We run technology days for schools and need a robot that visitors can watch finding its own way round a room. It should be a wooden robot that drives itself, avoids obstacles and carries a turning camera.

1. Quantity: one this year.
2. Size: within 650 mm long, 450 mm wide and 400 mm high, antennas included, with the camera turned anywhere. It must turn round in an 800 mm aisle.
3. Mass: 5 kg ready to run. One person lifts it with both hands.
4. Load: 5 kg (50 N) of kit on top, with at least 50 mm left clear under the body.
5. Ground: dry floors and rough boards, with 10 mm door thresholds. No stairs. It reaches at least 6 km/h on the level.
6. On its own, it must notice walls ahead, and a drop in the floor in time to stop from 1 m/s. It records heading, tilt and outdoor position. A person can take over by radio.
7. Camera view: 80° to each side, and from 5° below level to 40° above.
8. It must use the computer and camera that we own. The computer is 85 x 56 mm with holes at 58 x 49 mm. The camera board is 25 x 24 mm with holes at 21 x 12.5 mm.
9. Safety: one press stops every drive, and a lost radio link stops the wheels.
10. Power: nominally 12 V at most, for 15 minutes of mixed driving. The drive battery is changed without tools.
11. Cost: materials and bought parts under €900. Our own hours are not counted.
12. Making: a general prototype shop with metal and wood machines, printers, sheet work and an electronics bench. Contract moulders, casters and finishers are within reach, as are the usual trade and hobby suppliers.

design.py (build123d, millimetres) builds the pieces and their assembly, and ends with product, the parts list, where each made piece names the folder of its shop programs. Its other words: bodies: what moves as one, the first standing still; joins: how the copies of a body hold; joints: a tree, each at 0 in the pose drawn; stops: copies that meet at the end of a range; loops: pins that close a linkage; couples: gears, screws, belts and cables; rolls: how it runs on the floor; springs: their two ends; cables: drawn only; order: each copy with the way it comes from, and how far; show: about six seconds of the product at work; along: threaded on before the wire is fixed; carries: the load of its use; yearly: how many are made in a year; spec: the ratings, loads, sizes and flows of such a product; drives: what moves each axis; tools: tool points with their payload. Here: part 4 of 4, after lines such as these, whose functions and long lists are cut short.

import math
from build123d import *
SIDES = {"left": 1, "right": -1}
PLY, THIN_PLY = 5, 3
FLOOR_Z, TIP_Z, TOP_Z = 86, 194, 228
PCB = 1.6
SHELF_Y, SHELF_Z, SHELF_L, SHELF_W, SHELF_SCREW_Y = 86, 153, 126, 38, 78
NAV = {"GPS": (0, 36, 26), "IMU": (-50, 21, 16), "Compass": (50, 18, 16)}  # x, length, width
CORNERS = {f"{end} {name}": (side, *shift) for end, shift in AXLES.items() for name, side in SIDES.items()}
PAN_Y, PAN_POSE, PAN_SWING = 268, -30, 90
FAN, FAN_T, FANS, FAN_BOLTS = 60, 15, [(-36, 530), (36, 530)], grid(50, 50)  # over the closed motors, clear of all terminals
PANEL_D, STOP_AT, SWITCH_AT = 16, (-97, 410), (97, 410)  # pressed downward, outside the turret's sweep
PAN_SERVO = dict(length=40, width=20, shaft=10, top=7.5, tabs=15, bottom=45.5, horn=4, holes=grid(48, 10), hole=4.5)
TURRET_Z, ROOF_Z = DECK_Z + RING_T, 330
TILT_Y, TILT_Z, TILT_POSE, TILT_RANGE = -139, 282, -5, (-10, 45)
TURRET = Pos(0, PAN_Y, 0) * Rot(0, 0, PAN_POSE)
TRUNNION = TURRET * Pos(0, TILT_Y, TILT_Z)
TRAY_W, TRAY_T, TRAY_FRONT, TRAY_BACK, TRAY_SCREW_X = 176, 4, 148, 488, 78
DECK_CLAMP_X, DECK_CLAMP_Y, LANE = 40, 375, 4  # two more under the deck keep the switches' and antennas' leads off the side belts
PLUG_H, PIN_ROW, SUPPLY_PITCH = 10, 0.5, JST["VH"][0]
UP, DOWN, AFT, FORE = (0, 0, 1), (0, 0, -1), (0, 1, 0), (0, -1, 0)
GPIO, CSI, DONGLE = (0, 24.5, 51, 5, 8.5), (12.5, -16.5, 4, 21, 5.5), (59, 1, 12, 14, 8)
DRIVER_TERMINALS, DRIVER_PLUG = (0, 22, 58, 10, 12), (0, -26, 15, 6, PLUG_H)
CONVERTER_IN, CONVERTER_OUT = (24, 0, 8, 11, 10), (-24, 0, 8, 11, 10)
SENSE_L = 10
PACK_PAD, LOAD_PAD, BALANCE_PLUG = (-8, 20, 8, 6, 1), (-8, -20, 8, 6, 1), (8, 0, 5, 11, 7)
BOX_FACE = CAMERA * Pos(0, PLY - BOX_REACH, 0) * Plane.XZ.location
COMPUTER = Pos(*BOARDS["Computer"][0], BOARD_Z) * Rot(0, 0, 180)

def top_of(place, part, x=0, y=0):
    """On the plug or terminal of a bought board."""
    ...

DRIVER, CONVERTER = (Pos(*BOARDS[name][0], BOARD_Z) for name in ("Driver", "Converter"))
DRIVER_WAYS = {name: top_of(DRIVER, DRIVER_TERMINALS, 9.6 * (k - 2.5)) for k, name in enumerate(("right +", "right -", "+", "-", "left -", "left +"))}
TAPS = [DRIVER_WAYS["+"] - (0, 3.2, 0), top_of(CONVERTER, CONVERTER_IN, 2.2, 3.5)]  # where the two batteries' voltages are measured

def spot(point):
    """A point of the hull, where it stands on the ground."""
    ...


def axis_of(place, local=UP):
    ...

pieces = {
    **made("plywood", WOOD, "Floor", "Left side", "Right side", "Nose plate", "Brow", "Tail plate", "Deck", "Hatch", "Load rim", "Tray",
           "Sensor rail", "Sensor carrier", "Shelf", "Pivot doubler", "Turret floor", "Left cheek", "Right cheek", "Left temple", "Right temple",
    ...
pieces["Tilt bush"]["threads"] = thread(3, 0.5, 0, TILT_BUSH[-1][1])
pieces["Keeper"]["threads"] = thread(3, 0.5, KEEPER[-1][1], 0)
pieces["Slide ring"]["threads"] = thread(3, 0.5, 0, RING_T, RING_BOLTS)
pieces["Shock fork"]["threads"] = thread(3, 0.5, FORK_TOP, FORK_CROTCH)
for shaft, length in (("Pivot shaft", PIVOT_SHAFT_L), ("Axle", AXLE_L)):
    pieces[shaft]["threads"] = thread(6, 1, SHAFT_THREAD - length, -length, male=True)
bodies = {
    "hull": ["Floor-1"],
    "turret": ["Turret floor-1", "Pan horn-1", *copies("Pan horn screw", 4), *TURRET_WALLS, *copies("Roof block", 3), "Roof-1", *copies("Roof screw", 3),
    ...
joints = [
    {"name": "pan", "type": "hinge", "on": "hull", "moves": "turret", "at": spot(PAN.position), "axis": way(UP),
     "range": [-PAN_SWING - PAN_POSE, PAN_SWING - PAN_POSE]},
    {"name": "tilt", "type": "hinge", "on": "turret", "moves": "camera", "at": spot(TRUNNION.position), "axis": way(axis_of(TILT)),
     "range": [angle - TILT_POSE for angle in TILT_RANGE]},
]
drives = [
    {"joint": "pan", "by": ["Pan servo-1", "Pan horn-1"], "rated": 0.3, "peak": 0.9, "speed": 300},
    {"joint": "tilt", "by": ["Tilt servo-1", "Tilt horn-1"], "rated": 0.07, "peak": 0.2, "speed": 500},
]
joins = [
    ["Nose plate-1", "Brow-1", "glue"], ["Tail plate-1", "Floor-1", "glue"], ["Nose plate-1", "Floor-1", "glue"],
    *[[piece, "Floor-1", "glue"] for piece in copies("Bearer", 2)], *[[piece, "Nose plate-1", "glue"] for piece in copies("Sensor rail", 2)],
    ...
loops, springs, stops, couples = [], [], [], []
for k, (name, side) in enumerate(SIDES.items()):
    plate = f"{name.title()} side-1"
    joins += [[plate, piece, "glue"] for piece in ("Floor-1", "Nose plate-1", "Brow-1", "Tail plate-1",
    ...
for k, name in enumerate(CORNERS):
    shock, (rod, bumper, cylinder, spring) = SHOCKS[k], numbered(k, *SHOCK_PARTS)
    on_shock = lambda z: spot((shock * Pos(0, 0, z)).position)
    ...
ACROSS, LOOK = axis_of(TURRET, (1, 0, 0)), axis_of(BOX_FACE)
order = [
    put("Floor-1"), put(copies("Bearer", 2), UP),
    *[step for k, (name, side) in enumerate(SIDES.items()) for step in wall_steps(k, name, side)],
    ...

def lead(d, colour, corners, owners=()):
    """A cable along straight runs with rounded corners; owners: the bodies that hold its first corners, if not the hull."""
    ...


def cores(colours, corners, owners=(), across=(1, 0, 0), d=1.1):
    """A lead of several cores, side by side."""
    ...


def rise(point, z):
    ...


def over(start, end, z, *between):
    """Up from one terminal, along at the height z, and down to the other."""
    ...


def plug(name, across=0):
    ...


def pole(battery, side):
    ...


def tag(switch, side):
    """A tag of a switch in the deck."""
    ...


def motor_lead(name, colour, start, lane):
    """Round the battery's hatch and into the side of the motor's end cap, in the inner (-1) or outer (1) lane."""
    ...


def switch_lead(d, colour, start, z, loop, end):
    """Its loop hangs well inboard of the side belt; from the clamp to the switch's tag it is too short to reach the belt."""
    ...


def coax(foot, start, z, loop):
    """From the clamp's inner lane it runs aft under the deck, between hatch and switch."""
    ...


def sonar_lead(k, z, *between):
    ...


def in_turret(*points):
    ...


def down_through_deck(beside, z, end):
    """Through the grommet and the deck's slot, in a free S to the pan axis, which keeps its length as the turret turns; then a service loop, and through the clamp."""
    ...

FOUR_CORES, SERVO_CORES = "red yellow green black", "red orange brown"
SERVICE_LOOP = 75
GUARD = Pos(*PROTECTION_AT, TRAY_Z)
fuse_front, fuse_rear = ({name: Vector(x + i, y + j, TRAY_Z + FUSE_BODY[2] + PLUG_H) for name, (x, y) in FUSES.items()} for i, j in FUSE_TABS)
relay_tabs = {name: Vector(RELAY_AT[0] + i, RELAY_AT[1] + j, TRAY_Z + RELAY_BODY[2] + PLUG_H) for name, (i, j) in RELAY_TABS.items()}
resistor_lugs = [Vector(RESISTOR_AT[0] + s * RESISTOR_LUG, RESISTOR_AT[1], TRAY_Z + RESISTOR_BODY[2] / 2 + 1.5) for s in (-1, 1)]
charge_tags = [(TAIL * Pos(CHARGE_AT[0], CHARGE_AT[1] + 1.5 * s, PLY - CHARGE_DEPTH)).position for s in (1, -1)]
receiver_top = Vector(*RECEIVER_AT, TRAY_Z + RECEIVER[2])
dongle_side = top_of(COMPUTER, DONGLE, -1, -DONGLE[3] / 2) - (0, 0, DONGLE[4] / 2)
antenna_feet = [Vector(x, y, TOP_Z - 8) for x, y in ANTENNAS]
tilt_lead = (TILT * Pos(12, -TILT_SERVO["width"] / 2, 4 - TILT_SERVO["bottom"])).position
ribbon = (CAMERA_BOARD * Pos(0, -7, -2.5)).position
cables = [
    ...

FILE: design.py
    lead(3, "black", over(top_of(GUARD, LOAD_PAD), DRIVER_WAYS["-"] + (0, 1.5, 0), 152, (64, 386))),
    *cores("red yellow blue black", over(pole("LiPo", 1) + (9, 0, -5), top_of(GUARD, BALANCE_PLUG), 142), across=AFT),
    lead(2.4, "red", over(relay_tabs["break"], resistor_lugs[0], 158)),
    lead(2.4, "black", over(resistor_lugs[1], DRIVER_WAYS["-"] - (0, 2.5, 0), 147, (40, 356), (-22, 356))),
    *[lead(2.4, "red", over(DRIVER_WAYS[f"{name} +"], fuse_front[name], 144)) for name in SIDES],
    *[motor_lead(name, "red", fuse_rear[name], -1) for name in SIDES],
    *[motor_lead(name, "black", DRIVER_WAYS[f"{name} -"], 1) for name in SIDES],
    lead(1.8, "red", over(pole("NiMH", 1), fuse_front["logic"], 156)),
    switch_lead(1.8, "red", fuse_rear["logic"] - (1.5, 0, 0), 188, [(54, 415), (54, 305), (DECK_CLAMP_X, 305)], tag(SWITCH_AT, -1)),
    switch_lead(1.8, "red", top_of(CONVERTER, CONVERTER_IN, -1.5, 3), 183, [(62, 265), (DECK_CLAMP_X + LANE, 265)], tag(SWITCH_AT, 1)),
    lead(1.8, "black", over(pole("NiMH", -1), top_of(CONVERTER, CONVERTER_IN, -1.5, -3), 151)),
    *[lead(1.8, colour, [*rise(start, 146), (x, start.Y + aft, 146), (x, TRAY_BACK, 146), end - (0, 25, 0), end])
      for colour, start, (x, aft), end in zip(("red", "black"), (fuse_rear["logic"] + (1.5, 0, 0), top_of(CONVERTER, CONVERTER_IN, 2, -3)), ((67, 2), (69.5, 12)), charge_tags)],
    *[lead(1.8, colour, over(top_of(CONVERTER, CONVERTER_OUT, y=2.5 * s), plug("supply", 2 * s), 147, (56 + s, 310), (56 + s, 250)))
      for s, colour in ((-1, "red"), (1, "black"))],

    *[switch_lead(1.4, "yellow", plug("stop", 1.25 * s), 172, [(x, 240 + 2 * s) for x in (40 + 1.25 * s, 2 * s - 50)], tag(STOP_AT, s)) for s in (1, -1)],
    *[lead(1.2, "blue", over(plug("relay", s), relay_tabs[name], 168, (16 + s, 400))) for s, name in ((-1, "coil 1"), (1, "coil 2"))],
    *[lead(1.2, "white", over(tap + (0, 0, SENSE_L), plug("pack", 0.75 * s), 164, (66 + 1.25 * s, 320))) for tap, s in zip(TAPS, (-1, 1))],
    *cores("white yellow green blue black", over(plug("driver"), top_of(DRIVER, DRIVER_PLUG), 154, (26, 305))),
    *cores(FOUR_CORES, over(plug("computer"), top_of(COMPUTER, GPIO, -15), 150, (50, 180), (10, 180)), across=AFT),
    *cores(SERVO_CORES, over(receiver_top - (0, 10, 0), plug("receiver"), 142, (58, 240), (58, 228))),
    *sonar_lead(0, 206), *sonar_lead(1, 190, (20, 110, 190)), *sonar_lead(2, 152, (20, 134, 152)),
    *[core for name, (x, _, width) in NAV.items()
      for core in cores(FOUR_CORES, over(Vector(x, SHELF_Y + width / 2 - 2, SHELF_Z + PLY + PCB + PLUG_H), plug(name), 185))],
    *cores(SERVO_CORES, over(Vector(0, PAN_Y + 20, TURRET_Z - PAN_SERVO["bottom"]), plug("pan"), 178, (12, PAN_Y + 20 + SERVICE_LOOP), (30, PAN_Y + 20 + SERVICE_LOOP), (30, PAN_Y))),
    *cores(SERVO_CORES, [tilt_lead, tilt_lead + axis_of(TURRET, AFT) * 35, *down_through_deck(0.5, tilt_lead.Z, plug("tilt"))], 4 * ["turret"], ACROSS),
    lead(0.3, "white", [ribbon, ribbon - LOOK * 15, TRUNNION.position, *in_turret((0, TILT_Y + 40, TILT_Z + 8)), *down_through_deck(-0.5, TILT_Z - 6, top_of(COMPUTER, CSI))],
         3 * ["camera"] + 3 * ["turret"]),
    *[core for k, (x, y) in enumerate(FANS)
      for core in cores("red black", [(x, y - FAN / 2, TOP_Z - FAN_T / 2), (x, y - FAN / 2 - 12, TOP_Z - FAN_T / 2), (x * 2.2, y - FAN / 2 - 12, 205),
                                      (x * 2.2, 250, 205), *rise(plug(f"fan {k + 1}"), 205)[::-1]])],
    coax(antenna_feet[0], [dongle_side, dongle_side + (0, 25, 0)], 160, [(-60, 250), (-20, 250), (-20, 365), (LANE - DECK_CLAMP_X, 365)]),
    coax(antenna_feet[1], rise(receiver_top + (0, 10, 0), 160), 160, [(56, 400), (DECK_CLAMP_X - LANE, 400)]),
]

product = {
    "name": "Sanglier plywood tank robot",
    "yearly": 1,
    "pieces": pieces, "bodies": bodies, "joins": joins, "joints": joints, "stops": stops, "loops": loops, "springs": springs, "couples": couples,
    "drives": drives, "cables": cables, "order": order,
    "rolls": {"along": list(FORE), "wheels": [[f"{name} wheel", f"Tyre-{k + 1}"] for k, name in enumerate(CORNERS)], "driven_by": "rear left wheel"},
    "tools": [{"on": "Camera face-1", "at": spot((BOX_FACE * Pos(0, 0, PLY)).position), "payload_kg": 0}],
    "carries": [{"on": ["Deck-1"], "newtons": 50}],
    "spec": {"grams": 5000, "volts": 12, "loads": [{"joint": f"{name} motor", "newton_metres": 1.5} for name in SIDES]},
    "show": [
        {"move": {"pan": -PAN_POSE, "tilt": 10}, "seconds": 0.8},
        {"move": {"rear left wheel": 540, "rear right wheel": 540}, "seconds": 1.4},
        {"move": {"pan": 100, "tilt": 45}, "seconds": 1.2},
        {"move": {"pan": -50, "tilt": -5}, "seconds": 1.4},
        {"move": {"front left arm": 12, "front right arm": 12}, "seconds": 0.4},
        {"move": {"front left arm": 0, "front right arm": 0, "rear left arm": 15, "rear right arm": 15}, "seconds": 0.4},
        {"move": {"rear left arm": 0, "rear right arm": 0, "rear left wheel": 0, "rear right wheel": 0, "pan": 0, "tilt": 0}, "seconds": 1.4},
    ],
}
